**Background**

A consumer brand sells a system of stud bricks with small electric units. It wants a kit from which a child of eight or older builds a motor-driven toy dragster and learns what gearing does. The kit is made under contract, about 20,000 a year, and sells as a middle-priced toy.

**Goals**

- Run straight on a smooth floor at 1 m/s or more, and be reversible by the child.
- Run for an hour on a charge, and charge from a 5 V micro-USB plug with the car complete.
- Let the child see the drive work and change it.
- Look like a dragster, with a long nose, a fin and printed graphics.
- Come apart again, so that bricks and electric units serve in other builds.

**Constraints**

- At most 200 mm long, 90 mm wide, 100 mm high and 120 g.
- Brick system: 8 mm pitch, studs 4.88 x 1.7 mm, plates 3.2 mm and bricks 9.6 mm high, shaft holes 4.9 mm, cross axles 4.75 mm across.
- The drive unit and the power unit must match the range: 4 x 4 studs, two bricks high, two terminals 24 mm apart along one side. Units set side by side also connect at their terminal corners, where they attract each other magnetically. The drive unit turns at about 100 rpm unloaded, because slow builds use it too.
- The brickwork must bear a 20 N push from above while the car stands on its wheels.
- A jammed or short-circuited car must switch itself off within 2 s.
- EN 71 and IEC 62115 apply. Magnets and battery must stay out of reach, and metal that children touch must hold under 100 ppm of lead.
- The maker is a plastics moulder. A mould may have two side slides at most. Factory labour is allowed for the electrical pieces only; the child builds the rest without tools.

The designer's answer:

**From 100 rpm to 1 m/s**

The speed target and the slow drive unit pull against each other, so I start there. With 30.4 mm tyres, 1 m/s is 1 / (π x 0.0304) = 10.5 turns a second, or 630 rpm. The unit gives 100 rpm, so I must step up by at least 6.3.

One 24:8 gear pair gives 3, which is 0.48 m/s. To reach the target with that one pair I would need 64 mm wheels. They would stand higher than the body and hide the gears that the child should see. Two 24:8 pairs give 9, or 1.43 m/s unloaded, from one gear and one pinion used twice.

The price is force. I take a 12 mm gearmotor of 110:1, with 27 N mm rated and 82 N mm stalled. At the tyre that is 27 / 9 / 15.2 = 0.20 N rated and 0.60 N stalled, before losses. A 120 g car weighs 1.18 N. If dry bearings and tyres drag with a tenth of that, 0.12 N, the rated force covers it. A third stage would leave only 0.07 N rated, so two is the limit.

**A gear train that stacks in bricks**

Module 1 with 24 and 8 teeth has centres of 16 mm. A brick and two plates are also 9.6 + 6.4 = 16 mm. So the train stands upright: rear axle 15.2 mm above the floor in the beams, countershaft at 31.2 mm in holed bricks, motor output at 47.2 mm. This puts the shaft 12.2 mm above the motor block's underside. The first pair runs on the left and the second on the right, each just outside the brickwork.

The tips are 25.3 and 10.1 mm and the roots 21.2 and 6.0 mm, which leaves 0.35 mm at the bottom of each mesh. At stall the first mesh carries 82 / 12 = 6.8 N on a 3.8 mm face, light work for acetal. The pinions are 7.8 mm wide, so a gear pushed on slightly out of place still meshes fully.

**Where the battery block goes**

The two blocks are each 31.8 mm square and 19.2 mm high. Side by side, with gears and wheels outside them, they make the car about 109 mm wide, over the 90 mm limit. With the battery on top of the motor, the roof rises to 73 mm, and a 35 mm fin takes it past 100 mm. In line they fit: motor block over the rear axle, battery block 88 mm ahead at the same height, and a roof at 54.2 mm over both.

Two 16-stud beams, 24 mm apart, join the ends. A 2 x 4 plate ties them below the rear axle and a 1 x 4 plate ties them at the front. One front wheel between the beams, 80 mm ahead of the rear axle, would save a wheel and a long axle, but the car would tip under a push: the battery block's middle would lie 8 mm ahead of that wheel's axle, and its side studs 12 mm off the centre line over a single 14 mm wheel. So two front wheels stand outside the beams, 104 mm ahead of the rear axle, and two bushes in the beams' 16.2 mm gap keep their axle in place. Each pair of wheels sits on one axle without a differential, which suits a car that only runs straight.

The motor block's rear studs lie 12 mm behind the rear axle, where a push would tip the car backwards. A wheelie bar as wide as the brickwork catches it: a holed brick and two 1 x 4 plates, 3 mm above the floor, hung from the lowest plates of the motor's tower, which reach back 24 mm behind the axle. The car tilts by 7.5° before the bar bears. The push on the roof studs, 44.3 mm above the axle, then stands 12 x cos 7.5° + 44.3 x sin 7.5° = 17.7 mm behind it, and the bar's edge 22.1 mm. The bar takes at most 20 x 17.7 / 22.1 = 16 N, which presses its pieces together. The push's line passes only 1 mm behind the deck's edge, so studs 20 mm away have about 20 x 1 / 20 = 1 N to hold.

For the 20 N push, the worst case for a beam is the whole load halfway between the axles, 104 mm apart: 20 x 104 / 4 = 520 N mm. At a shaft hole the top and the lower walls work as a couple about 7.6 mm apart, with some 8 mm² below, so the stress is near 9 MPa. That is low for ABS.

The rear axle works harder. A push on the motor block's side, above the axle and 12 mm off centre, puts 20 x 43.7 / 63.4 = 13.8 N on the near wheel, 19.7 mm outside the middle of its bearing. That makes 272 N mm on a section modulus of 6.9 mm³, or 39 MPa. Acetal yields at about 60 MPa. The front wheels stand 3.9 mm closer in and ask less of their axle.

**Motor block and battery block**

The range's cross must go on the motor's 3 mm shaft. Between its ribs the cross is only 1.44 mm from its centre, so a 3 mm bore would break through. I order the shaft with a 2 mm square end and press on a nylon adapter, with the square's corners pointing into the ribs. The walls beside the flats are still under 0.5 mm; whether they stand the press fit and repeated stalls at 82 N mm has to be tested before release. A clear polycarbonate cover holds the gearmotor to its board with two screws from below.

The battery block holds a 200 mAh lithium-polymer pouch cell, a charger, a slide switch and a cut-out. The motor draws 0.21 A at rated load and 0.55 A stalled. The cut-out acts at once on a short circuit and is set to open within 1 s of a stall. It then stays open until the switch has been off.

Each terminal is a nickel-plated brass post, soldered to the board and pressed into the housing. Under it a phosphor-bronze band wraps round the corner, with a 5 mm magnet behind it. Both blocks are bonded shut, which keeps magnets and cell from children but also makes the cell impossible to replace.

Two leads with spring clips join the blocks. Swapping them reverses the car, so the short one has a loop of slack. The long one passes under the battery block at 33.9 mm, between the holed bricks.

**A body of card**

The skin measures roughly 17,000 mm². In 1.2 mm ABS it would weigh about 21 g, in 0.4 mm card about 7 g. The moulded one would take the car past 120 g and need printing as well. Card comes printed, is cut on a steel-rule die and is folded by the child. Its 5.2 mm holes drop over the studs, and six 1 x 4 plates clamp it, four on the roof and two under the belly. Each plate still grips 1.7 - 0.4 = 1.3 mm of stud. A 7 mm hole in each side slips over the front axle. For that each side must spread by 27.8 - 16.3 = 11.5 mm, close behind the glued nose; whether the card creases there is to be tested. The left side has windows for the switch and for a thumb under the charging plug, the second slanting over the front wheel, and the bonnet has one for the plug and a finger.

**Making and building**

At 20,000 kits a year, moulds pay for all the plastic pieces. The outer walls of bricks and housings have 0.5° of draft, but for the straight 2.6 mm edge of the blocks' bases. Beams, holed bricks, bushes, rims and the battery shell each use no more than two slides, and black and grey plates share moulds. Bricks, bushes and rims are ABS; gears and axles are acetal; tyres are TPE. Clips and corner contacts are stamped from strip, and the posts are turned.

The factory solders posts and contacts to the bare boards, presses the boards into their housings, plugs in the cell last and bonds on the bases. The child threads the front axle through beams and bushes, adds the ties, towers and wheelie bar, then the shafts, gears and rear wheels. The blocks, the leads and the card follow, and last the front wheels, pushed on until the axle's ends are flush with their hubs. All that the child has built, but for the glued card, pulls apart by hand.

**Check against the brief**

- Speed: 1.43 m/s unloaded; at rated torque it falls to about 0.96 m/s. At 0.12 N of drag it is 1.43 x (1 - 0.12 / 0.60) = 1.14 m/s, without the losses in the gears. Drag and losses together may take 0.60 x (1 - 1 / 1.43) = 0.18 N before the car falls under 1 m/s; beyond that, bearings or tyres must change. This and straight running are to be tested on a floor.
- Reversing: met, by swapping the leads, but the front wheels have to come off and the card has to be unclamped first to reach the clips.
- One hour: 0.2 Ah / 0.21 A = 0.95 h, just missed at rated load. Light running should last longer: 0.12 N of drag takes 0.12 x 15.2 x 9 = 16 N mm from the motor, which then draws about 0.15 A, and 0.2 / 0.15 = 1.3 h; to be tested. For a full hour at rated load the cell must hold 0.22 Ah; its fit in the shell has to be worked out.
- Charging with the body on: provided for; the grip on the plug is to be tested.
- Visible, changeable drive: met, though a wheel hides the second pinion.
- Dragster looks and reuse: met, except that the card stays glued and its printed graphics still have to be drawn.
- Size: met, at 186.4 x 77.4 x 89.3 mm with the wheelie bar.
- Mass: I budgeted 90 g and the pieces add up to about 113 g; under 120 g, to be weighed.
- Brick sizes, block sizes and 100 rpm: met as designed, with studs of 4.88 x 1.7 mm, holes of 4.9 mm, crosses of 4.75 mm, blocks of 31.8 x 31.8 x 19.2 mm with posts 24 mm apart, and a motor ordered for 100 rpm. Corner connection: to be tested; the magnets pull with only about 0.5 N a corner, so the studs must hold the blocks together.
- 20 N push: beams and axles bear it, and on both blocks the car stays up, between the front wheels and the wheelie bar. At the beams' front ends the target is missed: they reach 16 mm ahead of the front axle, and a push on them through the bonnet's window tips the car. A prop under them, past the card's belly, has to be worked out.
- Switch-off within 2 s: set for 1 s, to be tested.
- Safety: magnets and cell are shut into bonded blocks; the brass is certified under 90 ppm of lead; the phosphor bronze of the clips and corner contacts is ordered to the same limit, with a certificate for each coil. Children can also touch the motor's can and solder tags, the solder on its wires and the switch's face; their lead content isn't shown, and the suppliers must certify it under 100 ppm. The gears have no guard and can nip with 6.8 N; this and the drop tests are to be tested to the standards. Brick kits commonly run such gears open; if the nip fails its test, clear snap-on covers must close both meshes, and their room beside the wheels has to be worked out.
- Two slides at most: met.
- Labour and tools: met, but fin and nose need glue.
- Price: not costed; pieces, moulds and labour must be priced before release.

One more weak spot: the card skirt and undertray hang 2 mm above the floor and will catch on carpet.

**What the model still lacks**

The model that follows has no gear covers, no larger cell and no prop under the beams' front ends. Its battery board still lacks the charging socket, the charger and the cut-out, whose room and mass have to be worked out. These parts and the prop hold up the release, since the car must charge and switch itself off and the brickwork must bear the push, and so do the covers if the nip fails its test, and the cell if the car runs for less than an hour. All these additions together must fit in the 7 g left under the mass limit.

design.py (build123d, millimetres) builds the pieces and their assembly, and ends with product, the parts list, where each made piece names the folder of its shop programs. Its other words: bodies: what moves as one, the first standing still; joins: how the copies of a body hold; joints: a tree, each at 0 in the pose drawn; flexible: thin and springy; stops: copies that meet at the end of a range; couples: gears, screws, belts and cables; rolls: how it runs on the floor; cables: drawn only; order: each copy with the way it comes from, and how far; show: about six seconds of the product at work; set: formed after fitting; along: threaded on before the wire is fixed; yearly: how many are made in a year; spec: the ratings, loads, sizes and flows of such a product; drives: what moves each axis; unit: two parts of one bought reducer or screw. Part 1 of 2:

FILE: design.py
"""Toy dragster from a brick construction kit: a battery block drives a motor block, and two 24:8 gear stages drive the rear wheels.

x points forward, y to the left and z up; the origin lies on the floor under the rear axle.
"""

from math import acos, asin, atan2, cos, degrees, hypot, pi, radians, sin, sqrt, tan

from build123d import *


# ---- Brick system (standard faces: stud, socket, beam hole, cross axle)
PITCH = 8.0
PLAY = 0.1  # off each side of a brick
PLATE_H = 3.2
BRICK_H = 9.6
STUD_D, STUD_H, STUD_EDGE = 4.88, 1.7, 0.2  # brick moulds are tuned to hold the grip of studs and crosses within 0.02
SOCKET, SOCKET_DEPTH = 4.8, 2.0
BRICK_WALL = 1.5
STUD_BORE = 3.0  # hollow studs of beams
DIMPLE_D, DIMPLE_DEPTH = 2.6, 1.4  # cores a solid stud from below
PIN_D, PIN_BORE = PITCH - SOCKET, 1.2  # grip pins under a single row
TUBE_D, TUBE_BORE = 6.5, 4.3  # grip tubes under several rows
HOLE_D, HOLE_Z = 4.9, 5.8
COUNTERBORE_D, COUNTERBORE_DEPTH = 6.2, 0.8
BARREL_D = 6.8  # wall round a beam hole
DRAFT, INSIDE_R = 0.5, 0.4
SHUT_OFF = 3.0  # draft of notches, where steel shuts on steel
BEAM_STUDS = 16
CROSS_D, CROSS_RIB, CROSS_FILLET = 4.75, 1.8, 0.4
CROSS_PLAY, CROSS_GRIP, CROSS_RAMP = 0.05, 0.08, 1.8  # a cross hole is clear, but for two pads that pinch one pair of the axle's tips
CROSS_FLARE, CROSS_MOUTH = 0.2, 1.2  # its mouths are so much larger, over this length
AXLE_END_R, AXLE_SHORT = 0.7, 0.4
REAR_AXLE_UNITS, COUNTERSHAFT_UNITS = 9, 6
FRONT_AXLE_UNITS = 7
HUB_L = 7.8
LEAD_IN = 0.3
BUSH_D, BUSH_WAIST, BUSH_FLANGE, BUSH_SLIT = 7.4, 6.6, 1.4, (4.2, 1.0)

# ---- Gears
MODULE, PRESSURE_ANGLE, BACKLASH, SHIFT = 1.0, 20.0, 0.2, 0.15
GEAR_TEETH, PINION_TEETH = 24, 8
GEAR_TIP_D, GEAR_ROOT_D = 25.3, 21.2
PINION_TIP_D, PINION_ROOT_D = 10.1, 6.0
GEAR_FACE, GEAR_WEB, GEAR_RIM_D = 3.8, 1.8, 19.2
GEAR_BOSS_D, GEAR_BRIDGE, GEAR_SLOT_L = 6.5, (5.2, 6.8), 13.0
RATIO = GEAR_TEETH / PINION_TEETH
CENTRES = MODULE * (GEAR_TEETH + PINION_TEETH) / 2

# ---- Wheels
TYRE_D, TYRE_W = 30.4, 14.0
LUGS, LUG_H, LUG_W, LUG_FLANK = 20, 1.1, 2.1, 8.0
SHOULDER_W, CASING_DROP, LUG_DROP, CROWN = 1.6, 0.7, 1.5, 0.1
TYRE_GRIP = 0.5  # the beads are 3 % smaller than their seats
TYRE_HOLLOW_D, TYRE_HOLLOW_R = 23.4, 1.2
RIM_D, DISH_D, BEAD_W = 17.4, 15.0, 2.8
RIM_LIP_D, RIM_LIP_DEPTH = 16.0, 0.5
RIM_FLANGE_D, RIM_WEB, RIM_CONE = 19.6, 1.1, 0.2
HUB_D, HUB_PROUD = 7.2, 0.8
RIM_GRIP = 0.04  # the disc stiffens a rim's hub, so its pads pinch less: it slides on with about 17 N
WELL_D, WELL_WALL = 8.0, 1.0
BOLT_HOLES, BOLT_D, BOLT_CIRCLE_D, BOLT_ANGLE = 6, 1.5, 11.8, 15.0
SPOKE_RIB, SPOKE_GAP, SPOKE_SUNK = 0.9, 1.0, 0.4

# ---- Electronic blocks: 4 x 4 studs, two bricks high; heights from the underside of the base
BLOCK, BLOCK_R, BLOCK_H, BLOCK_WALL = 4 * PITCH - 2 * PLAY, 3.9, 2 * BRICK_H, 1.4
POST_AT = 1.5 * PITCH
METAL_CORNERS = [(-POST_AT, -POST_AT), (POST_AT, -POST_AT)]
STUD_CORNERS = [(-POST_AT, POST_AT), (POST_AT, POST_AT)]
BASE_H, BASE_POCKET, BASE_DECK, BASE_RIB = 2.6, 1.8, 1.1, 1.1
BASE_LIP_L, BASE_LIP_H = 12.0, 1.2  # locates the housing
REST_D = 2.0  # pins under the board's two plain corners
BOARD_T, BOARD_TOP, BOARD_PLAY = 1.0, 7.2, 0.2
BOARD_Z = BOARD_TOP - BOARD_T
BOARD_W, BOARD_R = BLOCK - 2 * (BLOCK_WALL + BOARD_PLAY), BLOCK_R - BLOCK_WALL - BOARD_PLAY
RAIL_TOP, CONE_TOP, CONE_R, CORNER_REACH = 7.6, 9.8, 7.0, 5.8
PILLAR_D, PILLAR_CORE_D, BOSS_TOP = 7.6, 4.6, 12.7
WINDOW_W, TONGUE_ANGLE = 8.2, 45.0
POST_D, POST_COLLAR_D, POST_COLLAR_H = 4.8, 5.4, 0.8
POST_NECK_D, POST_NECK_H, POST_EDGE = 4.2, 0.9, 0.3
# The posts are soldered to the bare board. Once cold, they go up through their bosses, collar first, and their seats are pressed home.
POST_BORE_D, POST_BORE_L, POST_WAY_D = POST_COLLAR_D + PLAY, 3.7, 5.9
POST_SEAT_D, POST_SEAT_ANGLE = POST_BORE_D + 0.06, 20.0
POST_SHOULDER_D, POST_SHOULDER_H = 3.2, 1.5  # stands wholly on the post's own pad
POST_FOOT_D, POST_FOOT_L, POST_HOLE_D = 2.4, 1.2, 2.6  # soldered in the board
# The magnets are magnetised across their diameter. Out of the face between the posts, the one at +x shows its north pole and the other its south:
# two blocks draw together with 0.5 N at each corner.
MAGNET_D, MAGNET_H, MAGNET_OUT = 5.0, 2.5, 0.3
CRADLE_WALL, CRADLE_ANGLE, CRADLE_PLAY = 1.1, 110.0, 0.05
BAND_T, BAND_R, BAND_OUT, BAND_Z, BAND_H = 0.25, 3.4, 0.8, 3.4, 2.6  # on the stud grid a neighbour's band presses it in by 0.2, with about 1.5 N
BAND_GIVE, BAND_FREE_LEG = 0.3, 2.4  # room to spring, and the leg that is free to
BAND_PINS, BAND_PIN_W, BAND_HOLE_D = (3.1, 4.9), 0.7, 1.0  # along the leg that is soldered in the board

# ---- Motor block
SHAFT_Z = 12.2
MOTOR_W, MOTOR_H, MOTOR_FACE_Y = 12.0, 10.0, 14.2  # N20 gearmotor
GEARBOX_L, CAN_L, CAP_L = 9.0, 14.0, 1.4
VOLTS, MOTOR_OHMS, MOTOR_RATIO = 3.7, 6.8, 110
GEARBOX_PLATE, GEARBOX_MIDDLE, GEARBOX_PILLAR_D, GEARBOX_PILLAR_AT = 0.8, 5.0, 2.0, (4.6, 3.6)
MOTOR_BUSH_D, MOTOR_BUSH_L, CAP_BOSS_D, CAP_BOSS_L = 4.0, 0.7, 4.8, 1.0
FACE_HOLE_D, FACE_HOLE_X, FACE_SCREW_D = 1.6, 4.5, 1.4
CAN_CREASE, CAN_CREASE_AT, CAN_CREASE_DEPTH, CAP_KEY = (5.4, 0.9), (2.1, 7.0), 0.25, (1.6, 0.6, 1.6)
OUTPUT_D, OUTPUT_L, OUTPUT_GEAR_D, OUTPUT_GEAR_W = 3.0, 6.0, 7.0, 2.0
OUTPUT_SQUARE = 2.0  # the shaft is ordered with a square end, which fits inside the core of the adapter's cross
ROTOR_D, ROTOR_L, ROTOR_SHAFT_D, ROTOR_GAP, MOTOR_PLAY = 7.4, 11.0, 1.0, 0.2, 0.05
TAG_X, TAG_D = 3.6, 1.8
COVER_WALL, COVER_PLAY, COVER_REAR_Y, COVER_EDGE_R = 1.1, 0.2, -3.5, 1.0
CHEEK_REAR_Y, COVER_SKIRT_Z, COVER_STOP, COVER_REAR_LEAN = -10.5, 9.4, 1.1, 0.4
EAR_X, EAR_D, EAR_TOP = 9.0, 5.0, 12.6
SCREW_D, SCREW_L, SCREW_HEAD_D, SCREW_HEAD_H = 2.0, 6.0, 3.8, 1.6
PILOT_D, SCREW_HOLE_D = 1.6, 2.2
COLLAR_D, COLLAR_L, COLLAR_Y, COLLAR_PLAY, ADAPTER_GRIP = 7.0, 1.7, 15.2, 0.4, 0.05
WIRE_PAD = (4.2, -12.6)

# ---- Battery block
SHELL_TOP, RECESS_BLEND = 1.2, 0.8
SHELL_RIB = 1.0  # ribs that seat the switch and stop the board
CELL = (27.0, 18.0, 5.0)  # pouch cell 501827
CELL_Y, TAPE = 4.3, (20.0, 12.0, 0.5)
CELL_WIRE_D, CELL_WIRE_PITCH, CELL_WIRE_BEND = 0.7, 1.2, 2.2
NOTCH_W, NOTCH_DEPTH, NOTCH_R = 3.0, 2.3, 1.0  # passes the cell's lead round the board's edge
CELL_SOCKET, CELL_PLUG, CELL_SOCKET_X = (4.5, 4.2, 1.4), (3.8, 3.0, 1.25), -1.8  # Molex Pico-EZmate, under the board
CELL_SOCKET_FLOOR, CELL_PLUG_KEY, CELL_PLUG_GRIP = 0.3, 0.6, 0.04
USB_Y, USB_Z, USB_WINDOW, USB_CORNER = -1.0, 8.7, (8.4, 3.4), 1.0  # USB micro-B
USB_SUNK = 1.1  # the socket's mouth lies so far behind the wall's outer face; a plug allows 1.3
SIDE_LIGHT_Y, SIDE_LIGHT_Z, SIDE_LIGHT_D = 7.0, 8.6, 1.8
TOP_LIGHT_Y, PIPE_D = -8.0, 2.0
PIPE_L, PIPE_GRIP, PIPE_BOSS_D, PIPE_BOSS_H, PIPE_FLANGE_D, PIPE_FLANGE_H = 10.4, 0.04, 4.0, 2.0, 3.0, 0.8
SWITCH_BODY, SWITCH_WINDOW, SWITCH_WINDOW_Z = (8.6, 4.4, 4.7), (7.6, 4.2), 9.6  # slide switch SK-12D07VG4
SWITCH_Y = (BOARD_W - SWITCH_BODY[1]) / 2  # its face shuts the window, and its knob stands 1.6 out of the card
SWITCH_DISH, SWITCH_DISH_DEPTH = 1.5, 0.8
SWITCH_PIN, SWITCH_PIN_HOLE_D, SWITCH_LUG_W, SWITCH_LUG_X, SWITCH_LUG_HOLE_D = (0.5, 0.3, 2.0), 0.8, 1.0, 4.1, 1.4
KNOB, KNOB_L, KNOB_Z, SWITCH_TRAVEL = 2.0, 4.0, 2.8, 2.0
MARK_L, MARK_W, MARK_DEPTH, MARK_AT = 4.0, 1.0, 0.2, (11.0, -1.5)  # polarity marks

# ---- Leads
CLIP_T, CLIP_R = 0.4, 0.8  # spring strip, and its bend radius
CLIP_GRIP = 0.15  # a post springs each jaw open by so much; the clip pulls off with 3 to 5 N
CLIP_H, JAW_H, JAW_END, JAW_FLARE, JAW_TIP = 3.5, 2.2, 115.0, 55.0, 0.6
CLIP_LAND = 0.4  # flat between two bends
STEM_FROM, TROUGH_TO, WING_FROM, STEM_TO = 6.0, 8.6, 9.4, 11.0
CRIMP_H, WING_R, WING_GAP = 1.2, 0.3, 0.1  # two wings are crimped over the lead's insulation
SLEEVE_WALL, SLEEVE_TAPER_TO, SLEEVE_TO = 0.3, 12.2, 15.0
LEAD_D, MOTOR_WIRE_D = 1.4, 1.0
CLIP_LIFT, LEAD_Z = 0.9, CLIP_T + CRIMP_H / 2

# ---- The car
AXLE_Z = TYRE_D / 2
BEAM_Z = AXLE_Z - HOLE_Z
BEAM_TOP = BEAM_Z + BRICK_H
TOWER_Z = BEAM_TOP + 2 * PLATE_H
BLOCK_Z = TOWER_Z + BRICK_H
ROOF_Z = BLOCK_Z + BLOCK_H
COUNTER_Z = AXLE_Z + CENTRES
OUTPUT_Z = BLOCK_Z + SHAFT_Z
SIDE_Y = 1.5 * PITCH
BEAM_X = (BEAM_STUDS / 2 - 1) * PITCH
FRONT_AXLE_X = 13 * PITCH  # ahead of the battery block, so that a push on it can't tip the car
BATTERY_X = 11 * PITCH  # under the front roof plates
FRONT_TIE_X = (BEAM_STUDS - 1.5) * PITCH
BAR_X = -2.5 * PITCH  # wheelie bar, behind the motor block
END_PLAY = 0.4
GEAR_Y = (BLOCK + END_PLAY + HUB_L) / 2
WHEEL_Y = GEAR_Y + HUB_L / 2
FRONT_WHEEL_Y = (FRONT_AXLE_UNITS * PITCH - AXLE_SHORT) / 2 - HUB_L  # the axle's ends are flush with the hubs
COUNTER_ANGLE, TYRE_ANGLE = 28.0, 12.0
CLIP_ANGLES = (100.0, 0.0, 180.0, 0.0)  # motor rear and front post, battery rear and front post
CLIP_ROLLS = (180.0, 180.0, 180.0, 0.0)  # the last lies the other way up, under the bonnet

# ---- Card
CARD_T, CARD_R, GLUE_GAP = 0.4, 0.4, 0.1
CARD_HOLE_D, AXLE_OPENING_D = 5.2, 7.0
ROOF_HALF, ROOF_REAR_X, ROOF_FRONT_X = BLOCK / 2, -BLOCK / 2, 108.0
SIDE_REAR_X, SIDE_KNEE, SIDE_HEEL_X = 8.5, (18.0, 28.0), 41.0
NOSE_TIP, CHIN_X = (162.5, 32.0), 134.0
SKIRT_TO_X, SKIRT_TIP_X, SKIRT_L, SKIRT_LEAN, SKIRT_TIP_W = 70.0, 52.0, 7.8, 12.0, 2.0
TRAY_TO_X, TRAY_L, TRAY_ANGLE = 56.0, 31.0, 77.0
BELLY_FROM_X, BELLY_W = 72.0, 7.6
GLUE_TAB, GLUE_TAB_FROM, GLUE_TAB_SLANT = 5.0, 5.0, 15.0
SWITCH_OPENING, OPENING_R = (14.0, 9.0), 2.0
CHARGE_OPENING, CHARGE_OPENING_AT = (42.0, 24.0), 24.5  # in the bonnet, for the charging plug and the finger on top of it
THUMB_OPENING = [(106.0, 33.0), (120.0, 23.0), (136.0, 23.0), (136.0, 35.0), (106.0, 47.0)]  # in the left side, for the thumb under the plug; clear of the wheel
FIN_REAR_X, FIN_FRONT_X, FIN_TOP_X, FIN_TOP_Z, FIN_SPREAD = -0.5, 49.0, 12.5, 89.3, 4.5
FIN_FOOT_W, FIN_FOOT_TO_X = 5.0, 42.0
FIN_TAB_W, FIN_TAB_L, FIN_NICK, FIN_SLOT_PLAY = 6.5, 4.5, 1.5, 0.5

BELOW = (Align.CENTER, Align.CENTER, Align.MAX)
ABOVE = (Align.CENTER, Align.CENTER, Align.MIN)


def polar(radius, angle):
    return radius * cos(radians(angle)), radius * sin(radians(angle))


def level(z):
    return Plane.XY.offset(z)


# ---------------------------------------------------------------- bricks and plates


def stud(bore=0.0):
    with BuildPart() as p:
        Cylinder(STUD_D / 2, STUD_H, align=ABOVE)
        chamfer(p.edges().sort_by(Axis.Z)[-1], STUD_EDGE)
        if bore:
            Cylinder(bore / 2, STUD_H, align=ABOVE, mode=Mode.SUBTRACT)
    return p.part


def plate(rows, studs):
    length, width, one_stud = studs * PITCH - 2 * PLAY, rows * PITCH - 2 * PLAY, stud()
    with BuildPart() as p:
        with BuildSketch():
            Rectangle(length, width)
        extrude(amount=PLATE_H, taper=DRAFT)
        with BuildSketch():  # sockets: between the walls and the pins or tubes
            RectangleRounded(length - 2 * BRICK_WALL, width - 2 * BRICK_WALL, INSIDE_R)
            with GridLocations(PITCH, PITCH, studs - 1, 1):
                Circle((PIN_D if rows == 1 else TUBE_D) / 2, mode=Mode.SUBTRACT)
                Circle((PIN_BORE if rows == 1 else TUBE_BORE) / 2)
        extrude(amount=SOCKET_DEPTH, mode=Mode.SUBTRACT)
        with Locations((0, 0, PLATE_H)), GridLocations(PITCH, PITCH, studs, rows):
            add(one_stud)
        with Locations((0, 0, SOCKET_DEPTH)), GridLocations(PITCH, PITCH, studs, rows):
            Cone(DIMPLE_D / 2, DIMPLE_D / 2 - PLAY, DIMPLE_DEPTH, align=ABOVE, mode=Mode.SUBTRACT)
    return p.part


def holed_brick(studs):
    length, width, one_stud = studs * PITCH - 2 * PLAY, PITCH - 2 * PLAY, stud(STUD_BORE)
    ceiling = BRICK_H - BRICK_WALL
    hanger = [(BARREL_D / 2, 0), (BARREL_D / 2 + PLAY / 2, ceiling - HOLE_Z)]
    with BuildPart() as p:
        with BuildSketch():
            Rectangle(length, width)
        extrude(amount=BRICK_H, taper=DRAFT)
        with BuildSketch():  # the sockets grip, and have no draft
            RectangleRounded(length - 2 * BRICK_WALL, SOCKET, INSIDE_R)
        extrude(amount=SOCKET_DEPTH, mode=Mode.SUBTRACT)
        with BuildSketch(level(SOCKET_DEPTH)):
            RectangleRounded(length - 2 * BRICK_WALL, SOCKET, INSIDE_R)
        extrude(amount=ceiling - SOCKET_DEPTH, taper=DRAFT, mode=Mode.SUBTRACT)
        with BuildSketch(Plane.XZ):  # barrels round the holes, hung from the top
            with Locations((0, HOLE_Z)), GridLocations(PITCH, 0, studs - 1, 1):
                Circle(BARREL_D / 2)
                Polygon(*[(side * x, z) for side in (1, -1) for x, z in hanger[::side]], align=None)
        extrude(amount=SOCKET / 2, both=True)
        with GridLocations(PITCH, 0, studs - 1, 1):
            Cylinder(PIN_D / 2, HOLE_Z - HOLE_D / 2, align=ABOVE)
            Cylinder(PIN_BORE / 2, SOCKET_DEPTH, align=ABOVE, mode=Mode.SUBTRACT)
        with Locations((0, 0, BRICK_H)), GridLocations(PITCH, 0, studs, 1):
            add(one_stud)
        with BuildSketch(Plane.XZ):
            with Locations((0, HOLE_Z)), GridLocations(PITCH, 0, studs - 1, 1):
                Circle(HOLE_D / 2)
        extrude(amount=width, both=True, mode=Mode.SUBTRACT)
        for side in (1, -1):
            with BuildSketch(Plane.XZ.offset(side * width / 2)):
                with Locations((0, HOLE_Z)), GridLocations(PITCH, 0, studs - 1, 1):
                    Circle(COUNTERBORE_D / 2)
            extrude(amount=-side * COUNTERBORE_DEPTH, mode=Mode.SUBTRACT)
    return p.part


def make_plate_1x4():
    return plate(1, 4)


def make_plate_2x4():
    return plate(2, 4)


def make_holed_brick():
    return holed_brick(4)


def make_beam():
    return holed_brick(BEAM_STUDS)


# ---------------------------------------------------------------- axles, gears and wheels


def cross(less=0.0):
    """Section of the standard cross axle, smaller by `less` across its tips and ribs."""
    with BuildSketch() as s:
        Rectangle(2 * CROSS_D, CROSS_RIB - less)
        Rectangle(CROSS_RIB - less, 2 * CROSS_D)
        fillet(s.vertices().sort_by_distance((0, 0, 0))[:4], CROSS_FILLET + less / 2)
        Circle((CROSS_D - less) / 2, mode=Mode.INTERSECT)
    return s.sketch


def cross_hole(z0, z1, grip=CROSS_GRIP):
    """A cross hole with a lead-in at both mouths. Its two pads spring the hub oval, so that it slides on by hand and stays."""
    waist, mouth, pad = cross(-CROSS_PLAY), cross(-CROSS_FLARE), (CROSS_D - grip) / 2
    with BuildPart() as pads:
        with BuildSketch(Plane.XZ):
            Polygon((pad + 2 * CROSS_FLARE, z0), (pad + 2 * CROSS_FLARE, z1), (pad, z1 - CROSS_RAMP), (pad, z0 + CROSS_RAMP), align=None)
        revolve(axis=Axis.Z)
        Box(2 * CROSS_D, CROSS_RIB + 2 * CROSS_FLARE, 2 * HUB_L, mode=Mode.INTERSECT)
    with BuildPart() as p:
        loft([level(z0) * mouth, level(z0 + CROSS_MOUTH) * waist], ruled=True)
        extrude(level(z0 + CROSS_MOUTH) * waist, amount=z1 - z0 - 2 * CROSS_MOUTH, dir=(0, 0, 1))
        loft([level(z1 - CROSS_MOUTH) * waist, level(z1) * mouth], ruled=True)
        add(pads.part, mode=Mode.SUBTRACT)
    return p.part


def cross_bar(z0, z1, round_ends):
    """A length of cross axle along z; the ends named in round_ends (0, -1) are rounded."""
    section = cross()
    with BuildPart() as p:
        with Locations((0, 0, z0)):
            Cylinder(CROSS_D / 2 + PLAY, z1 - z0, align=ABOVE)
        rims = p.edges().filter_by(GeomType.CIRCLE).sort_by(Axis.Z)
        fillet([rims[k] for k in round_ends], AXLE_END_R + PLAY)
        extrude(level(z0) * section, amount=z1 - z0, dir=(0, 0, 1), mode=Mode.INTERSECT)
    return p.part


def axle(units):
    half = (units * PITCH - AXLE_SHORT) / 2
    return cross_bar(-half, half, (0, -1))


def make_rear_axle():
    return axle(REAR_AXLE_UNITS)


def make_countershaft():
    return axle(COUNTERSHAFT_UNITS)


def make_front_axle():
    return axle(FRONT_AXLE_UNITS)


def toothed(teeth, shift, tip_d, root_d, first=0.0):
    """Involute teeth, the first at that angle; inside the base circle the flanks run radially."""
    pitch_r, alpha = MODULE * teeth / 2, radians(PRESSURE_ANGLE)
    base_r, involute = pitch_r * cos(alpha), lambda a: tan(a) - a
    thickness = MODULE * (pi / 2 + 2 * shift * tan(alpha)) - BACKLASH / 2
    radii = [base_r + (tip_d / 2 - base_r) * (k / 4) ** 1.5 for k in range(5)]
    flank = [(r, degrees(thickness / 2 / pitch_r + involute(alpha) - involute(acos(base_r / r)))) for r in radii]
    step, foot = 360 / teeth, flank[0][1]
    with BuildSketch() as s:
        with BuildLine():
            for middle in (first + k * step for k in range(teeth)):
                for side in (-1, 1):
                    Line(polar(root_d / 2, middle + side * foot), polar(base_r, middle + side * foot))
                    Spline([polar(r, middle + side * half) for r, half in flank])
                ThreePointArc([polar(tip_d / 2, middle + k * flank[-1][1]) for k in (-1, 0, 1)])
                ThreePointArc([polar(root_d / 2, middle + a) for a in (foot, step / 2, step - foot)])
        make_face()
    return s.sketch


def make_gear():
    teeth, hole = toothed(GEAR_TEETH, -SHIFT, GEAR_TIP_D, GEAR_ROOT_D, 180 / GEAR_TEETH), cross_hole(-HUB_L / 2, HUB_L / 2)
    with BuildPart() as p:
        extrude(level(-GEAR_FACE / 2) * teeth, amount=GEAR_FACE, dir=(0, 0, 1))
        Cylinder(GEAR_RIM_D / 2, GEAR_FACE, mode=Mode.SUBTRACT)
        Cylinder(GEAR_RIM_D / 2, GEAR_WEB)
        fillet(p.edges().filter_by(GeomType.CIRCLE).filter_by_position(Axis.Z, -GEAR_WEB / 2, GEAR_WEB / 2), INSIDE_R)
        with BuildSketch():  # four pin bosses, bridged in pairs to form the hub
            with GridLocations(PITCH, PITCH, 2, 2):
                Circle(GEAR_BOSS_D / 2)
            Rectangle(*GEAR_BRIDGE, rotation=90)
        extrude(amount=HUB_L / 2, both=True)
        with BuildSketch():  # pin holes, and the slot that lets the hub spring
            with GridLocations(PITCH, PITCH, 2, 2):
                Circle(SOCKET / 2)
            SlotOverall(GEAR_SLOT_L, CROSS_RIB, rotation=90)
        extrude(amount=HUB_L, both=True, mode=Mode.SUBTRACT)
        add(hole, mode=Mode.SUBTRACT)
    return p.part


def make_pinion():
    teeth, hole = toothed(PINION_TEETH, SHIFT, PINION_TIP_D, PINION_ROOT_D), cross_hole(-HUB_L / 2, HUB_L / 2)
    with BuildPart() as p:
        extrude(level(-HUB_L / 2) * teeth, amount=HUB_L, dir=(0, 0, 1))
        add(hole, mode=Mode.SUBTRACT)
    return p.part


def bush_slit():
    with BuildSketch(Plane.XZ) as s:
        SlotOverall(*BUSH_SLIT, rotation=90)
    return s.sketch


def make_bush():
    hole, slit, waist = cross_hole(-HUB_L / 2, HUB_L / 2), bush_slit(), HUB_L / 2 - BUSH_FLANGE
    half = [(BUSH_WAIST / 2, waist - LEAD_IN), (BUSH_D / 2, waist), (BUSH_D / 2, HUB_L / 2), (0, HUB_L / 2)]
    with BuildPart() as p:
        with BuildSketch(Plane.XZ):
            Polygon(*[(r, -z) for r, z in half[::-1]], *half, align=None)
        revolve(axis=Axis.Z)
        add(hole, mode=Mode.SUBTRACT)
        extrude(slit, amount=BUSH_D, both=True, mode=Mode.SUBTRACT)
    return p.part


RIM_FACE = HUB_PROUD + TYRE_W
RIM_WEBS = (HUB_PROUD + BEAD_W, RIM_FACE - BEAD_W)  # outer faces of the two discs


def make_rim():
    """z = 0 is the hub's face on the spoke side; the dish opens toward +z."""
    hole, (inner, outer), slope = cross_hole(0, HUB_L, RIM_GRIP), RIM_WEBS, tan(radians(2 * DRAFT))
    well_r, well_floor, lean = WELL_D / 2 + WELL_WALL, HUB_L - RIM_WEB, BEAD_W * slope
    with BuildPart() as p:
        with BuildSketch(Plane.XZ):
            Polygon(
                (0, 0), (HUB_D / 2 - inner * slope, 0), (HUB_D / 2, inner),  # hub
                (DISH_D / 2 - lean, inner), (DISH_D / 2, HUB_PROUD), (RIM_D / 2, HUB_PROUD), (RIM_D / 2 + lean, inner),  # inner bead seat
                (RIM_FLANGE_D / 2, inner), (RIM_FLANGE_D / 2, inner + RIM_WEB), (HUB_D / 2, inner + RIM_WEB + RIM_CONE),  # inner disc
                (HUB_D / 2, well_floor - RIM_CONE), (well_r, well_floor), (well_r, outer - RIM_WEB - RIM_CONE),  # waist
                (RIM_FLANGE_D / 2, outer - RIM_WEB), (RIM_FLANGE_D / 2, outer),  # outer disc
                (RIM_D / 2 + lean, outer), (RIM_D / 2, RIM_FACE), (RIM_LIP_D / 2, RIM_FACE),  # outer bead seat
                (DISH_D / 2, RIM_FACE - RIM_LIP_DEPTH), (DISH_D / 2 - lean, outer),  # dish
                (WELL_D / 2, outer), (WELL_D / 2 - (outer - HUB_L) * slope, HUB_L), (0, HUB_L),  # well round the axle's end
                align=None,
            )
        revolve(axis=Axis.Z)
        with BuildSketch(level(inner)):  # six shallow double spokes
            with PolarLocations(0, BOLT_HOLES // 2, BOLT_ANGLE, 180), GridLocations(0, SPOKE_GAP + SPOKE_RIB, 1, 2):
                Rectangle(RIM_LIP_D, SPOKE_RIB)
        extrude(amount=HUB_PROUD + SPOKE_SUNK - inner)
        with Locations((0, 0, outer)), PolarLocations(BOLT_CIRCLE_D / 2, BOLT_HOLES, BOLT_ANGLE):
            Cylinder(BOLT_D / 2, RIM_WEB + 2 * RIM_CONE, align=BELOW, mode=Mode.SUBTRACT)
        add(hole, mode=Mode.SUBTRACT)
    return p.part


def tread(radius, drop):
    """The crowned and shouldered drum that the casing, or the tips of the lugs, lie on."""
    half = [(radius - CROWN, TYRE_W / 2 - SHOULDER_W), (radius - drop, TYRE_W / 2), (0, TYRE_W / 2)]
    with BuildPart() as p:
        with BuildSketch(Plane.XZ):
            Polygon(*[(r, -z) for r, z in half[::-1]], (radius, 0), *half, align=None)
        revolve(axis=Axis.Z)
    return p.part


def make_tyre():
    """Origin in the middle of the tread."""
    tips, casing, flank = tread(TYRE_D / 2, LUG_DROP), tread(TYRE_D / 2 - LUG_H, CASING_DROP), 3 * LUG_H * tan(radians(LUG_FLANK))
    with BuildPart() as p:
        for side, first in ((1, 0), (-1, 180 / LUGS)):  # two rows, half a pitch apart
            with BuildSketch():
                with PolarLocations(TYRE_D / 2 + CROWN, LUGS, first):
                    Polygon((0, -LUG_W / 2), (0, LUG_W / 2), (-3 * LUG_H, LUG_W / 2 + flank), (-3 * LUG_H, -LUG_W / 2 - flank), align=None)
            extrude(amount=side * TYRE_W / 2)
        add(tips, mode=Mode.INTERSECT)
        add(casing)
        Cylinder((RIM_D - TYRE_GRIP) / 2, TYRE_W, mode=Mode.SUBTRACT)
        with BuildSketch(Plane.XZ) as hollow:
            Rectangle(TYRE_HOLLOW_D / 2, TYRE_W - 2 * BEAD_W, align=(Align.MIN, Align.CENTER))
            fillet(hollow.vertices().group_by(Axis.X)[-1], TYRE_HOLLOW_R)
        revolve(axis=Axis.Z, mode=Mode.SUBTRACT)
    return p.part


# ---------------------------------------------------------------- housings of the two blocks


def diagonal(corner, z=0.0):
    """At a corner post, with x pointing outward along the block's diagonal."""
    return Location((*corner, z), (0, 0, degrees(atan2(corner[1], corner[0]))))


def block_prism(inset, z0, z1):
    """The block's rounded square, smaller by inset, drafted from z0 up to z1."""
    with BuildPart() as p:
        with BuildSketch(level(z0)):
            RectangleRounded(BLOCK - 2 * inset, BLOCK - 2 * inset, BLOCK_R - inset)
        extrude(amount=z1 - z0, taper=DRAFT)
    return p.part


def corner_patches(corners, reach):
    """Rounded squares that reach so far inward from the posts, and out past the block."""
    with BuildSketch() as s:
        with Locations(*[(x * (1 + reach / POST_AT), y * (1 + reach / POST_AT)) for x, y in corners]):
            RectangleRounded(4 * reach, 4 * reach, reach)
    return s.sketch


def contact_window():
    """The notch for a corner contact, open to the base, less the tongue that stops the band and shuts the magnet in."""
    with BuildPart() as p:
        with BuildSketch(level(BASE_H)):
            with Locations((BLOCK_R / 2, 0)):
                Rectangle(2 * BLOCK_R, WINDOW_W)
        extrude(amount=BOARD_Z - BASE_H, taper=SHUT_OFF)
        with BuildSketch(level(BASE_H)):
            Polygon((0, 0), polar(2 * BLOCK_R, -TONGUE_ANGLE), polar(2 * BLOCK_R, TONGUE_ANGLE), align=None)
            with Locations((BAND_OUT, 0)):
                Circle(BAND_R - BAND_GIVE, mode=Mode.INTERSECT)
        extrude(amount=BOARD_Z - BASE_H, taper=-DRAFT, mode=Mode.SUBTRACT)
    return p.part


def post_bore():
    """A way for the post from the housing's mouth up, which narrows to grip its seat in the boss."""
    radius, way = POST_BORE_D / 2, POST_WAY_D / 2
    with BuildPart() as p:
        with BuildSketch(Plane.XZ):
            Polygon(
                (0, BASE_H), (way, BASE_H), (way - (BOARD_TOP - BASE_H) * tan(radians(DRAFT)), BOARD_TOP),
                (radius, BOSS_TOP - POST_BORE_L), (radius, BOSS_TOP), (0, BOSS_TOP),
                align=None,
            )
        revolve(axis=Axis.Z)
    return p.part


def make_block_base():
    deck, inner = BASE_POCKET + BASE_DECK, BLOCK - 2 * BRICK_WALL
    with BuildPart() as p:
        with BuildSketch():
            RectangleRounded(BLOCK, BLOCK, BLOCK_R)
        extrude(amount=BASE_H)
        with BuildSketch(level(BASE_H)):
            RectangleRounded(inner, inner, BLOCK_R - BRICK_WALL)
        extrude(amount=deck - BASE_H)
        with BuildSketch():  # sixteen stud sockets between ribs and tubes
            RectangleRounded(inner, inner, BLOCK_R - BRICK_WALL - LEAD_IN)
            with GridLocations(PITCH, 0, 3, 1):
                Rectangle(BASE_RIB, BLOCK, mode=Mode.SUBTRACT)
            with GridLocations(0, PITCH, 1, 3):
                Rectangle(BLOCK, BASE_RIB, mode=Mode.SUBTRACT)
            with GridLocations(PITCH, PITCH, 3, 3):
                Circle(TUBE_D / 2, mode=Mode.SUBTRACT)
                Circle(TUBE_BORE / 2)
        extrude(amount=BASE_POCKET, mode=Mode.SUBTRACT)
        with Locations((0, 0, deck)), PolarLocations((inner - BASE_RIB) / 2, 4):
            Box(BASE_RIB, BASE_LIP_L, BASE_LIP_H, align=ABOVE)
        with Locations(*[(*at, deck) for at in STUD_CORNERS]):
            Cone(REST_D / 2, REST_D / 2 - PLAY, BOARD_Z - deck, align=ABOVE)
        with BuildSketch(level(deck)):  # cradles of the magnets, which also carry the board beside each post
            with Locations(*[diagonal(corner) * Pos(MAGNET_OUT, 0) for corner in METAL_CORNERS]):
                Circle(MAGNET_D / 2 + CRADLE_PLAY + CRADLE_WALL)
                Circle(MAGNET_D / 2 + CRADLE_PLAY, mode=Mode.SUBTRACT)
                mouth = [polar(MAGNET_D + 1, k * (180 - CRADLE_ANGLE / 2) / 2) for k in range(-2, 3)]
                Polygon((0, 0), *mouth, align=None, mode=Mode.SUBTRACT)
        extrude(amount=BOARD_Z - deck, taper=DRAFT)
    return p.part


def make_motor_frame():
    outside, room, window, one_stud = block_prism(0, BASE_H, CONE_TOP), block_prism(BLOCK_WALL, BASE_H, BOARD_TOP), contact_window(), stud()
    corners, bore, lean = corner_patches(METAL_CORNERS + STUD_CORNERS, CORNER_REACH), post_bore(), tan(radians(2 * DRAFT))
    with BuildPart() as p:
        Box(2 * BLOCK, 2 * BLOCK, RAIL_TOP, align=ABOVE)
        with Locations(*[(*at, RAIL_TOP) for at in METAL_CORNERS + STUD_CORNERS]):  # sloping shoulders
            Cone(CONE_R, PILLAR_D / 2 - PLAY, CONE_TOP - RAIL_TOP, align=ABOVE)
        add(outside, mode=Mode.INTERSECT)
        with BuildSketch(level(BOARD_TOP)):  # the opening over the board
            Rectangle(BLOCK - 2 * BLOCK_WALL, BLOCK - 2 * BLOCK_WALL)
            add(corners, mode=Mode.SUBTRACT)
        extrude(amount=BLOCK_H, mode=Mode.SUBTRACT)
        for places, top in ((METAL_CORNERS, BOSS_TOP), (STUD_CORNERS, BLOCK_H)):
            with Locations(*[(*at, RAIL_TOP) for at in places]):
                Cone(PILLAR_D / 2, PILLAR_D / 2 - (top - RAIL_TOP) * lean, top - RAIL_TOP, align=ABOVE)
            fillet(p.edges().filter_by_position(Axis.Z, top, top), LEAD_IN)
        add(room, mode=Mode.SUBTRACT)
        with Locations(*[(*at, BLOCK_H) for at in STUD_CORNERS]):
            add(one_stud)
        with Locations(*[(*at, BOARD_TOP) for at in STUD_CORNERS]):
            Cone(PILLAR_CORE_D / 2, PILLAR_CORE_D / 2 - PLAY, BLOCK_H - SHELL_TOP - BOARD_TOP, align=ABOVE, mode=Mode.SUBTRACT)
            Cone(DIMPLE_D / 2 + PLAY, DIMPLE_D / 2, BLOCK_H - BOARD_TOP, align=ABOVE, mode=Mode.SUBTRACT)
        with Locations(*METAL_CORNERS):
            add(bore, mode=Mode.SUBTRACT)
        with Locations(*[diagonal(corner) for corner in METAL_CORNERS]):
            add(window, mode=Mode.SUBTRACT)
    return p.part


def switch_window():
    """The window of the switch, sunk in a dish for the fingertip."""
    stations = [(-2 * BLOCK_WALL, 0), (-SWITCH_DISH_DEPTH, 0), (0, SWITCH_DISH), (PITCH, SWITCH_DISH)]  # out from the wall's face, and wider all round
    with BuildPart() as p:
        for out, wider in stations:
            with BuildSketch(Plane.XZ.offset(-BLOCK / 2 - out)):
                with Locations((0, SWITCH_WINDOW_Z)):
                    RectangleRounded(*[size + 2 * wider for size in SWITCH_WINDOW], 2 * LEAD_IN + wider / 2)
        loft(ruled=True)
    return p.part


def charge_windows():
    with BuildSketch(Plane.YZ.offset(BLOCK / 2)) as s:
        with Locations((USB_Y, USB_Z)):
            Rectangle(*USB_WINDOW)
        chamfer(s.vertices().group_by(Axis.Y)[0], USB_CORNER)
        with Locations((SIDE_LIGHT_Y, SIDE_LIGHT_Z)):
            Circle(SIDE_LIGHT_D / 2)
    return s.sketch


def socket_groove():
    """The charging socket slides up this groove in the wall to its window."""
    with BuildPart() as p:
        with BuildSketch(level(BASE_H)):
            with Locations((BLOCK / 2 - USB_SUNK + BOARD_PLAY, USB_Y)):
                Rectangle(2 * BLOCK_WALL, USB_WINDOW[0] + 2 * LEAD_IN, align=(Align.MAX, Align.CENTER))
        extrude(amount=USB_Z + USB_WINDOW[1] / 2 + LEAD_IN - BASE_H, taper=DRAFT)
    return p.part


def make_battery_shell():
    ceiling, window, one_stud, groove = BLOCK_H - SHELL_TOP, contact_window(), stud(), socket_groove()
    outside, inside = block_prism(0, BASE_H, BLOCK_H), block_prism(BLOCK_WALL, BASE_H, ceiling)
    for_switch, for_charging, bore = switch_window(), charge_windows(), post_bore()
    rib = (SHELL_RIB + 2 * PLAY, 2 * SHELL_RIB)
    recesses, liners = corner_patches(METAL_CORNERS, CORNER_REACH), corner_patches(METAL_CORNERS, CORNER_REACH + SHELL_TOP)
    with BuildPart() as room:
        add([inside, groove])
        extrude(level(ceiling) * liners, amount=BOSS_TOP - SHELL_TOP - ceiling, taper=DRAFT, mode=Mode.SUBTRACT)
        with Locations(*[(*at, BOARD_TOP) for at in METAL_CORNERS]):  # tubes round the posts
            Cone(PILLAR_D / 2, PILLAR_D / 2 + PLAY, BOSS_TOP - BOARD_TOP - PLAY, align=ABOVE, mode=Mode.SUBTRACT)
        with BuildSketch(level(ceiling)):  # ribs beside the switch, which stop the board
            with Locations((0, BLOCK / 2 - BLOCK_WALL)), GridLocations(SWITCH_BODY[0] + 2 * PLAY + rib[0], 0, 2, 1):
                Rectangle(*rib)
        extrude(amount=BOARD_TOP - ceiling, taper=DRAFT, mode=Mode.SUBTRACT)
        with BuildSketch(level(ceiling)):  # ribs that the switch lies on until the board is in
            with Locations((0, BLOCK / 2 - BLOCK_WALL)), GridLocations(SWITCH_BODY[0] / 2, 0, 2, 1):
                Rectangle(*rib)
        extrude(amount=BOARD_TOP + SWITCH_BODY[2] + PLAY - ceiling, taper=DRAFT, mode=Mode.SUBTRACT)
        with Locations((0, TOP_LIGHT_Y, ceiling)):
            Cylinder(PIPE_BOSS_D / 2, PIPE_BOSS_H, align=BELOW, mode=Mode.SUBTRACT)
    with BuildPart() as p:
        add(outside)
        extrude(level(BLOCK_H) * recesses, amount=BOSS_TOP - BLOCK_H, taper=DRAFT, mode=Mode.SUBTRACT)
        uprights = p.edges().filter_by_position(Axis.Z, BOSS_TOP + 1, BLOCK_H - 1)
        fillet([edge for edge in uprights if max(abs(edge.center().X), abs(edge.center().Y)) > BLOCK / 2 - 1], RECESS_BLEND)
        fillet(p.edges().group_by(Axis.Z)[-1], LEAD_IN)
        add(room.part, mode=Mode.SUBTRACT)
        with Locations(*[(*at, BLOCK_H) for at in STUD_CORNERS]):
            add(one_stud)
        with Locations(*[(*at, ceiling) for at in STUD_CORNERS]):
            Cone(DIMPLE_D / 2, DIMPLE_D / 2 - PLAY, DIMPLE_DEPTH, align=ABOVE, mode=Mode.SUBTRACT)
        with Locations(*METAL_CORNERS):
            add(bore, mode=Mode.SUBTRACT)
        with Locations((0, TOP_LIGHT_Y, BLOCK_H)):
            Cylinder((PIPE_D - PIPE_GRIP) / 2, SHELL_TOP + PIPE_BOSS_H, align=BELOW, mode=Mode.SUBTRACT)
        with Locations(*[diagonal(corner) for corner in METAL_CORNERS]):
            add(window, mode=Mode.SUBTRACT)
        add(for_switch, mode=Mode.SUBTRACT)
        extrude(for_charging, amount=2 * BLOCK_WALL, dir=(-1, 0, 0), mode=Mode.SUBTRACT)
        with BuildSketch(level(BLOCK_H)):  # plus and minus
            with Locations(MARK_AT):
                Rectangle(MARK_L, MARK_W)
                Rectangle(MARK_W, MARK_L)
            with Locations((-MARK_AT[0], MARK_AT[1])):
                Rectangle(MARK_L, MARK_W)
        extrude(amount=-MARK_DEPTH, mode=Mode.SUBTRACT)
    return p.part


def contact_holes(corner):
    """Where the two pins of a corner contact pass through the board."""
    pins = [Pos(BAND_OUT - along, -BAND_R - BAND_T / 2) for along in BAND_PINS]
    return [tuple((diagonal(corner) * pin).position)[:2] for pin in pins]


def block_board(holes, notch=False):
    with BuildPart() as p:
        with BuildSketch():
            RectangleRounded(BOARD_W, BOARD_W, BOARD_R)
            with Locations(*METAL_CORNERS):
                Circle(POST_HOLE_D / 2, mode=Mode.SUBTRACT)
            with Locations(*[at for corner in METAL_CORNERS for at in contact_holes(corner)]):
                Circle(BAND_HOLE_D / 2, mode=Mode.SUBTRACT)
            for at, d in holes:
                with Locations(at):
                    Circle(d / 2, mode=Mode.SUBTRACT)
            if notch:
                with Locations((-BOARD_W / 2, 0)):
                    RectangleRounded(2 * NOTCH_DEPTH, NOTCH_W, NOTCH_R, mode=Mode.SUBTRACT)
        extrude(amount=BOARD_T)
    return p.part


EARS = [(-EAR_X, 0), (EAR_X, 0)]
SWITCH_PINS, SWITCH_LUGS = (-SWITCH_TRAVEL, 0, SWITCH_TRAVEL), (-SWITCH_LUG_X, SWITCH_LUG_X)


def make_motor_board():
    return block_board([(at, SCREW_HOLE_D) for at in EARS])


def make_battery_board():
    return block_board([((x, SWITCH_Y), d) for places, d in ((SWITCH_PINS, SWITCH_PIN_HOLE_D), (SWITCH_LUGS, SWITCH_LUG_HOLE_D)) for x in places], notch=True)


POST_H, POST_SHANK_Z = BLOCK_H - BOARD_TOP, BOSS_TOP - BOARD_TOP
POST_SEAT_TOP = POST_SHANK_Z - (POST_SEAT_D - POST_D) / 2 / tan(radians(POST_SEAT_ANGLE))
POST_PROFILE = [  # radius and height from the shoulder that stands on the board
    (POST_FOOT_D / 2 - STUD_EDGE, -POST_FOOT_L), (POST_FOOT_D / 2, STUD_EDGE - POST_FOOT_L), (POST_FOOT_D / 2, 0),
    (POST_SHOULDER_D / 2, 0), (POST_SHOULDER_D / 2, POST_SHOULDER_H),
    (POST_SEAT_D / 2 - POST_EDGE, POST_SHOULDER_H), (POST_SEAT_D / 2, POST_SHOULDER_H + POST_EDGE), (POST_SEAT_D / 2, POST_SEAT_TOP),
    (POST_D / 2, POST_SHANK_Z), (POST_D / 2, POST_H - POST_COLLAR_H - POST_NECK_H),
    (POST_NECK_D / 2, POST_H - POST_COLLAR_H - POST_NECK_H), (POST_NECK_D / 2, POST_H - POST_COLLAR_H),
    (POST_COLLAR_D / 2, POST_H - POST_COLLAR_H), (POST_COLLAR_D / 2, POST_H), (STUD_D / 2, POST_H),
    (STUD_D / 2, POST_H + STUD_H - POST_EDGE), (STUD_D / 2 - POST_EDGE, POST_H + STUD_H),
]


def make_terminal_post():
    with BuildPart() as p:
        with BuildSketch(Plane.XZ):
            Polygon((0, -POST_FOOT_L), *POST_PROFILE, (0, POST_H + STUD_H), align=None)
        revolve(axis=Axis.Z)
    return p.part


def make_magnet():
    with BuildPart() as p:
        Cylinder(MAGNET_D / 2, MAGNET_H, align=ABOVE)
        chamfer(p.edges().filter_by(GeomType.CIRCLE), STUD_EDGE)
    return p.part


# ---------------------------------------------------------------- motor


def shaft_notch():
    """Lets the cover drop over the adapter's collar, which turns in it."""
    radius = COLLAR_D / 2 + COLLAR_PLAY
    foot = radius + (SHAFT_Z - BOARD_TOP) * tan(radians(SHUT_OFF))
    with BuildSketch(Plane.XZ.offset(-MOTOR_FACE_Y + 1)) as s:
        with Locations((0, SHAFT_Z)):
            Circle(radius)
        Polygon((-foot, BOARD_TOP), (foot, BOARD_TOP), (radius, SHAFT_Z), (-radius, SHAFT_Z), align=None)
    return s.sketch


def cover_tunnel():
    """The room for the gearmotor, open to the rear and below."""
    with BuildPart() as p:
        with BuildSketch(level(BOARD_TOP)):
            with Locations((0, MOTOR_FACE_Y + COVER_PLAY - PLAY / 2)):
                Rectangle(MOTOR_W + 2 * COVER_PLAY, BLOCK, align=(Align.CENTER, Align.MAX))
        extrude(amount=MOTOR_H, taper=DRAFT)
    return p.part


def make_motor_cover():
    """In the block's coordinates."""
    width, front, top = MOTOR_W + 2 * (COVER_PLAY + COVER_WALL), MOTOR_FACE_Y + COVER_PLAY + COVER_WALL, BOARD_TOP + MOTOR_H
    tunnel, notch, foot = cover_tunnel(), shaft_notch(), POST_AT - CORNER_REACH - LEAD_IN
    with BuildPart() as p:
        with BuildSketch(level(BOARD_TOP)):
            with Locations((0, front)):
                Rectangle(width, front - CHEEK_REAR_Y, align=(Align.CENTER, Align.MAX))
        extrude(amount=MOTOR_H + COVER_WALL, taper=DRAFT)
        fillet(p.edges().group_by(Axis.Z)[-1].sort_by(Axis.Y)[1:], COVER_EDGE_R)
        with BuildSketch(Plane.YZ):  # only low cheeks run on beside the can; both ends clear the frame's shoulders
            Polygon((-BLOCK, EAR_TOP), (COVER_REAR_Y - COVER_REAR_LEAN, EAR_TOP), (COVER_REAR_Y, BLOCK_H), (-BLOCK, BLOCK_H), align=None)
            with Locations((0, COVER_SKIRT_Z)), GridLocations(2 * foot + BLOCK, 0, 2, 1):
                Rectangle(BLOCK, COVER_SKIRT_Z, align=(Align.CENTER, Align.MAX))
        extrude(amount=width, both=True, mode=Mode.SUBTRACT)
        with BuildSketch(level(BOARD_TOP)):
            SlotCenterToCenter(2 * EAR_X, EAR_D)
        extrude(amount=EAR_TOP - BOARD_TOP, taper=DRAFT)
        add(tunnel, mode=Mode.SUBTRACT)
        extrude(notch, amount=3 * COVER_WALL, dir=(0, 1, 0), mode=Mode.SUBTRACT)
        with Locations((0, MOTOR_FACE_Y - GEARBOX_L - PLAY - COVER_STOP / 2, top)), GridLocations(MOTOR_W, 0, 2, 1):  # stops behind the gearbox
            Box(2 * COVER_STOP, COVER_STOP, COVER_STOP, align=BELOW)
        with Locations(*[(*at, BOARD_TOP) for at in EARS]):
            Cylinder(PILOT_D / 2, EAR_TOP - BOARD_TOP, align=ABOVE, mode=Mode.SUBTRACT)
    return p.part


def squared(less=0.0):
    """Section of the gearmotor's shaft end. Its corners point into the ribs of the cross."""
    with BuildSketch() as s:
        RectangleRounded(OUTPUT_SQUARE - less, OUTPUT_SQUARE - less, PLAY, rotation=45)
    return s.sketch


ADAPTER_BORE_L = MOTOR_FACE_Y + OUTPUT_L - COLLAR_Y


def make_shaft_adapter():
    """Pressed on until the shaft meets the floor of its socket. The socket is closed all round, and its four flats bear 16 MPa at stall."""
    bar, socket, mouth = cross_bar(COLLAR_L, COLLAR_L + HUB_L, (-1,)), squared(ADAPTER_GRIP), squared(-2 * LEAD_IN)
    with BuildPart() as p:
        Cylinder(COLLAR_D / 2, COLLAR_L, align=ABOVE)
        add(bar)
        extrude(socket, amount=ADAPTER_BORE_L, dir=(0, 0, 1), mode=Mode.SUBTRACT)
        loft([mouth, level(LEAD_IN) * socket], ruled=True, mode=Mode.SUBTRACT)
    return p.part


# The parts of the gearmotor share one origin: the gearbox's face, with the shaft along +z.
CAN_END = -GEARBOX_L - CAN_L


def can_section():
    with BuildSketch() as s:
        Circle(MOTOR_W / 2)
        Rectangle(MOTOR_W + 1, MOTOR_H, mode=Mode.INTERSECT)
    return s.sketch


def make_gearbox():
    x, y = GEARBOX_PILLAR_AT
    with BuildPart() as p:
        with Locations(*[(0, 0, -z) for z in (0, GEARBOX_MIDDLE, GEARBOX_L - GEARBOX_PLATE)]):
            Box(MOTOR_W, MOTOR_H, GEARBOX_PLATE, align=BELOW)
        with Locations((x, y), (-x, -y)):
            Cylinder(GEARBOX_PILLAR_D / 2, GEARBOX_L, align=BELOW)
        with Locations((-x + 1, y - 1, -GEARBOX_MIDDLE), (x - 1, 1 - y, -GEARBOX_MIDDLE)):  # cluster gears
            Cylinder(GEARBOX_PILLAR_D, 2 * OUTPUT_GEAR_W + GEARBOX_PLATE)
        Cylinder(MOTOR_BUSH_D / 2, MOTOR_BUSH_L, align=ABOVE)
        with Locations((0, 0, MOTOR_BUSH_L)):
            Cylinder((OUTPUT_D + MOTOR_PLAY) / 2, MOTOR_BUSH_L + GEARBOX_MIDDLE + GEARBOX_PLATE, align=BELOW, mode=Mode.SUBTRACT)
        with Locations((0, 0, -GEARBOX_PLATE)):
            Cylinder(OUTPUT_GEAR_D / 2 + PLAY, OUTPUT_GEAR_W + 2 * MOTOR_PLAY, align=BELOW, mode=Mode.SUBTRACT)
        Cylinder((ROTOR_SHAFT_D + MOTOR_PLAY) / 2, GEARBOX_L, align=BELOW, mode=Mode.SUBTRACT)
        with GridLocations(2 * FACE_HOLE_X, 0, 2, 1):  # mounting holes, which the block doesn't use
            Cylinder(FACE_HOLE_D / 2, GEARBOX_PLATE, align=BELOW, mode=Mode.SUBTRACT)
        with Locations((x, y), (-x, -y)):  # sunk heads of the pillars' screws
            Cylinder(FACE_SCREW_D / 2, GEARBOX_PLATE / 2, align=BELOW, mode=Mode.SUBTRACT)
    return p.part


def make_gearbox_shaft():
    section = squared()
    with BuildPart() as p:
        with Locations((0, 0, MOTOR_BUSH_L)):
            Cylinder(OUTPUT_D / 2, MOTOR_BUSH_L + GEARBOX_MIDDLE + GEARBOX_PLATE, align=BELOW)
        extrude(section, amount=OUTPUT_L, dir=(0, 0, 1))
        with Locations((0, 0, -GEARBOX_PLATE - MOTOR_PLAY)):  # last gear of the train
            Cylinder(OUTPUT_GEAR_D / 2, OUTPUT_GEAR_W, align=BELOW)
    return p.part

def cap_keys():
    """The end cap's two keys, which lie in notches of the can's flats."""
    with BuildPart() as p:
        with Locations((0, 0, CAN_END)), GridLocations(0, MOTOR_H - CAP_KEY[1], 1, 2):
            Box(*CAP_KEY, align=ABOVE)
    return p.part


def make_motor_can():
    section, keys = can_section(), cap_keys()
    with BuildPart() as p:
        extrude(level(CAN_END) * section, amount=CAN_L, dir=(0, 0, 1))
        with Locations((0, 0, CAN_END)):
            Cylinder(ROTOR_D / 2 + ROTOR_GAP, ROTOR_L + 2 * ROTOR_GAP, align=ABOVE, mode=Mode.SUBTRACT)
            Cylinder((ROTOR_SHAFT_D + MOTOR_PLAY) / 2, CAN_L, align=ABOVE, mode=Mode.SUBTRACT)
        add(keys, mode=Mode.SUBTRACT)
        for side in (1, -1):  # creases that set the field magnets
            with BuildSketch(Plane.XZ.offset(side * MOTOR_H / 2)):
                with Locations((0, CAN_END + CAN_CREASE_AT[1])), GridLocations(2 * CAN_CREASE_AT[0], 0, 2, 1):
                    SlotOverall(*CAN_CREASE, rotation=90)
            extrude(amount=-side * CAN_CREASE_DEPTH, mode=Mode.SUBTRACT)
    return p.part


def make_motor_end_cap():
    section, keys = can_section(), cap_keys()
    with BuildPart() as p:
        extrude(level(CAN_END - CAP_L) * section, amount=CAP_L, dir=(0, 0, 1))
        add(keys)
        with Locations((0, 0, CAN_END - CAP_L)):
            Cylinder(CAP_BOSS_D / 2, CAP_BOSS_L, align=BELOW)
            with GridLocations(2 * TAG_X, 0, 2, 1):  # solder tags
                Cone(TAG_D / 4, TAG_D / 2, CAP_BOSS_L, align=BELOW)
        with Locations((0, 0, CAN_END)):
            Cylinder((ROTOR_SHAFT_D + MOTOR_PLAY) / 2, CAP_L + CAP_BOSS_L, align=BELOW, mode=Mode.SUBTRACT)
    return p.part


def make_motor_rotor():
    tail = CAN_END - CAP_L - CAP_BOSS_L
    with BuildPart() as p:
        with Locations((0, 0, tail)):
            Cylinder(ROTOR_SHAFT_D / 2, -tail - GEARBOX_MIDDLE - GEARBOX_PLATE - MOTOR_PLAY, align=ABOVE)
        with Locations((0, 0, CAN_END + ROTOR_GAP)):
            Cylinder(ROTOR_D / 2, ROTOR_L, align=ABOVE)
    return p.part


def make_cover_screw():
    with BuildPart() as p:
        Cylinder(SCREW_HEAD_D / 2, SCREW_HEAD_H, align=ABOVE)
        fillet(p.edges().sort_by(Axis.Z)[-1], SCREW_HEAD_H / 2)
        Cylinder(SCREW_D / 2, SCREW_L - SCREW_D / 2, align=BELOW)
        with Locations((0, 0, -SCREW_L)):
            Cone(SCREW_D / 10, SCREW_D / 2, SCREW_D / 2, align=ABOVE)
        with Locations((0, 0, SCREW_HEAD_H)), PolarLocations(0, 2, 0, 180):  # cross recess
            Box(SCREW_D, SCREW_D / 4, SCREW_HEAD_H / 2, align=BELOW, mode=Mode.SUBTRACT)
    return p.part


# ---------------------------------------------------------------- bought parts of the battery block and the leads


def make_cell():
    with BuildPart() as p:
        Box(*CELL, align=BELOW)
        fillet(p.edges().filter_by(Axis.X), CELL[2] / 4)
    return p.part


def cell_plug_outline(less=0.0):
    """A cut corner keys the plug."""
    with BuildSketch() as s:
        Rectangle(CELL_PLUG[0] - less, CELL_PLUG[1] - less)
        chamfer(s.vertices().group_by(Axis.X)[-1].sort_by(Axis.Y)[0], CELL_PLUG_KEY)
    return s.sketch


def make_cell_socket():
    """z = 0 is the board's underside. The wires leave by a gap toward -x."""
    pocket = cell_plug_outline(CELL_PLUG_GRIP)
    with BuildPart() as p:
        Box(*CELL_SOCKET, align=BELOW)
        extrude(level(-CELL_SOCKET_FLOOR) * pocket, amount=CELL_SOCKET[2], dir=(0, 0, -1), mode=Mode.SUBTRACT)
        with Locations((-CELL_SOCKET[0] / 2, 0, -CELL_SOCKET_FLOOR)):
            Box(CELL_SOCKET[0], CELL_WIRE_PITCH + CELL_WIRE_D + PLAY, CELL_SOCKET[2], align=BELOW, mode=Mode.SUBTRACT)
    return p.part


def make_cell_plug():
    outline = cell_plug_outline()
    with BuildPart() as p:
        extrude(outline, amount=CELL_PLUG[2], dir=(0, 0, -1))
    return p.part


def make_cell_tape():
    with BuildPart() as p:
        Box(*TAPE, align=BELOW)
    return p.part


def make_light_pipe():
    with BuildPart() as p:
        Cylinder(PIPE_D / 2, PIPE_L, align=BELOW)
        chamfer(p.edges().filter_by(GeomType.CIRCLE), STUD_EDGE)
        with Locations((0, 0, -SHELL_TOP - PIPE_BOSS_H)):  # the flange keeps it in the shell
            Cylinder(PIPE_FLANGE_D / 2, PIPE_FLANGE_H, align=BELOW)
    return p.part


def make_switch_body():
    with BuildPart() as p:
        Box(*SWITCH_BODY, align=ABOVE)
        with Locations(*[(x, 0) for x in SWITCH_PINS]):
            Box(*SWITCH_PIN, align=BELOW)
        with Locations(*[(x, 0) for x in SWITCH_LUGS]):
            Box(SWITCH_PIN[1], SWITCH_LUG_W, SWITCH_PIN[2], align=BELOW)
        with Locations((0, 0, KNOB_Z)):
            Box(2 * KNOB + SWITCH_TRAVEL, KNOB + 2 * MOTOR_PLAY, KNOB + 2 * MOTOR_PLAY, mode=Mode.SUBTRACT)
            Box(KNOB + SWITCH_TRAVEL + PLAY, SWITCH_BODY[1], KNOB + 2 * MOTOR_PLAY, align=(Align.CENTER, Align.MIN, Align.CENTER), mode=Mode.SUBTRACT)
    return p.part


def make_switch_slider():
    with BuildPart() as p:
        Box(2 * KNOB, KNOB, KNOB)
        Box(KNOB, SWITCH_BODY[1] / 2 + KNOB_L, KNOB, align=(Align.CENTER, Align.MIN, Align.CENTER))
    return p.part
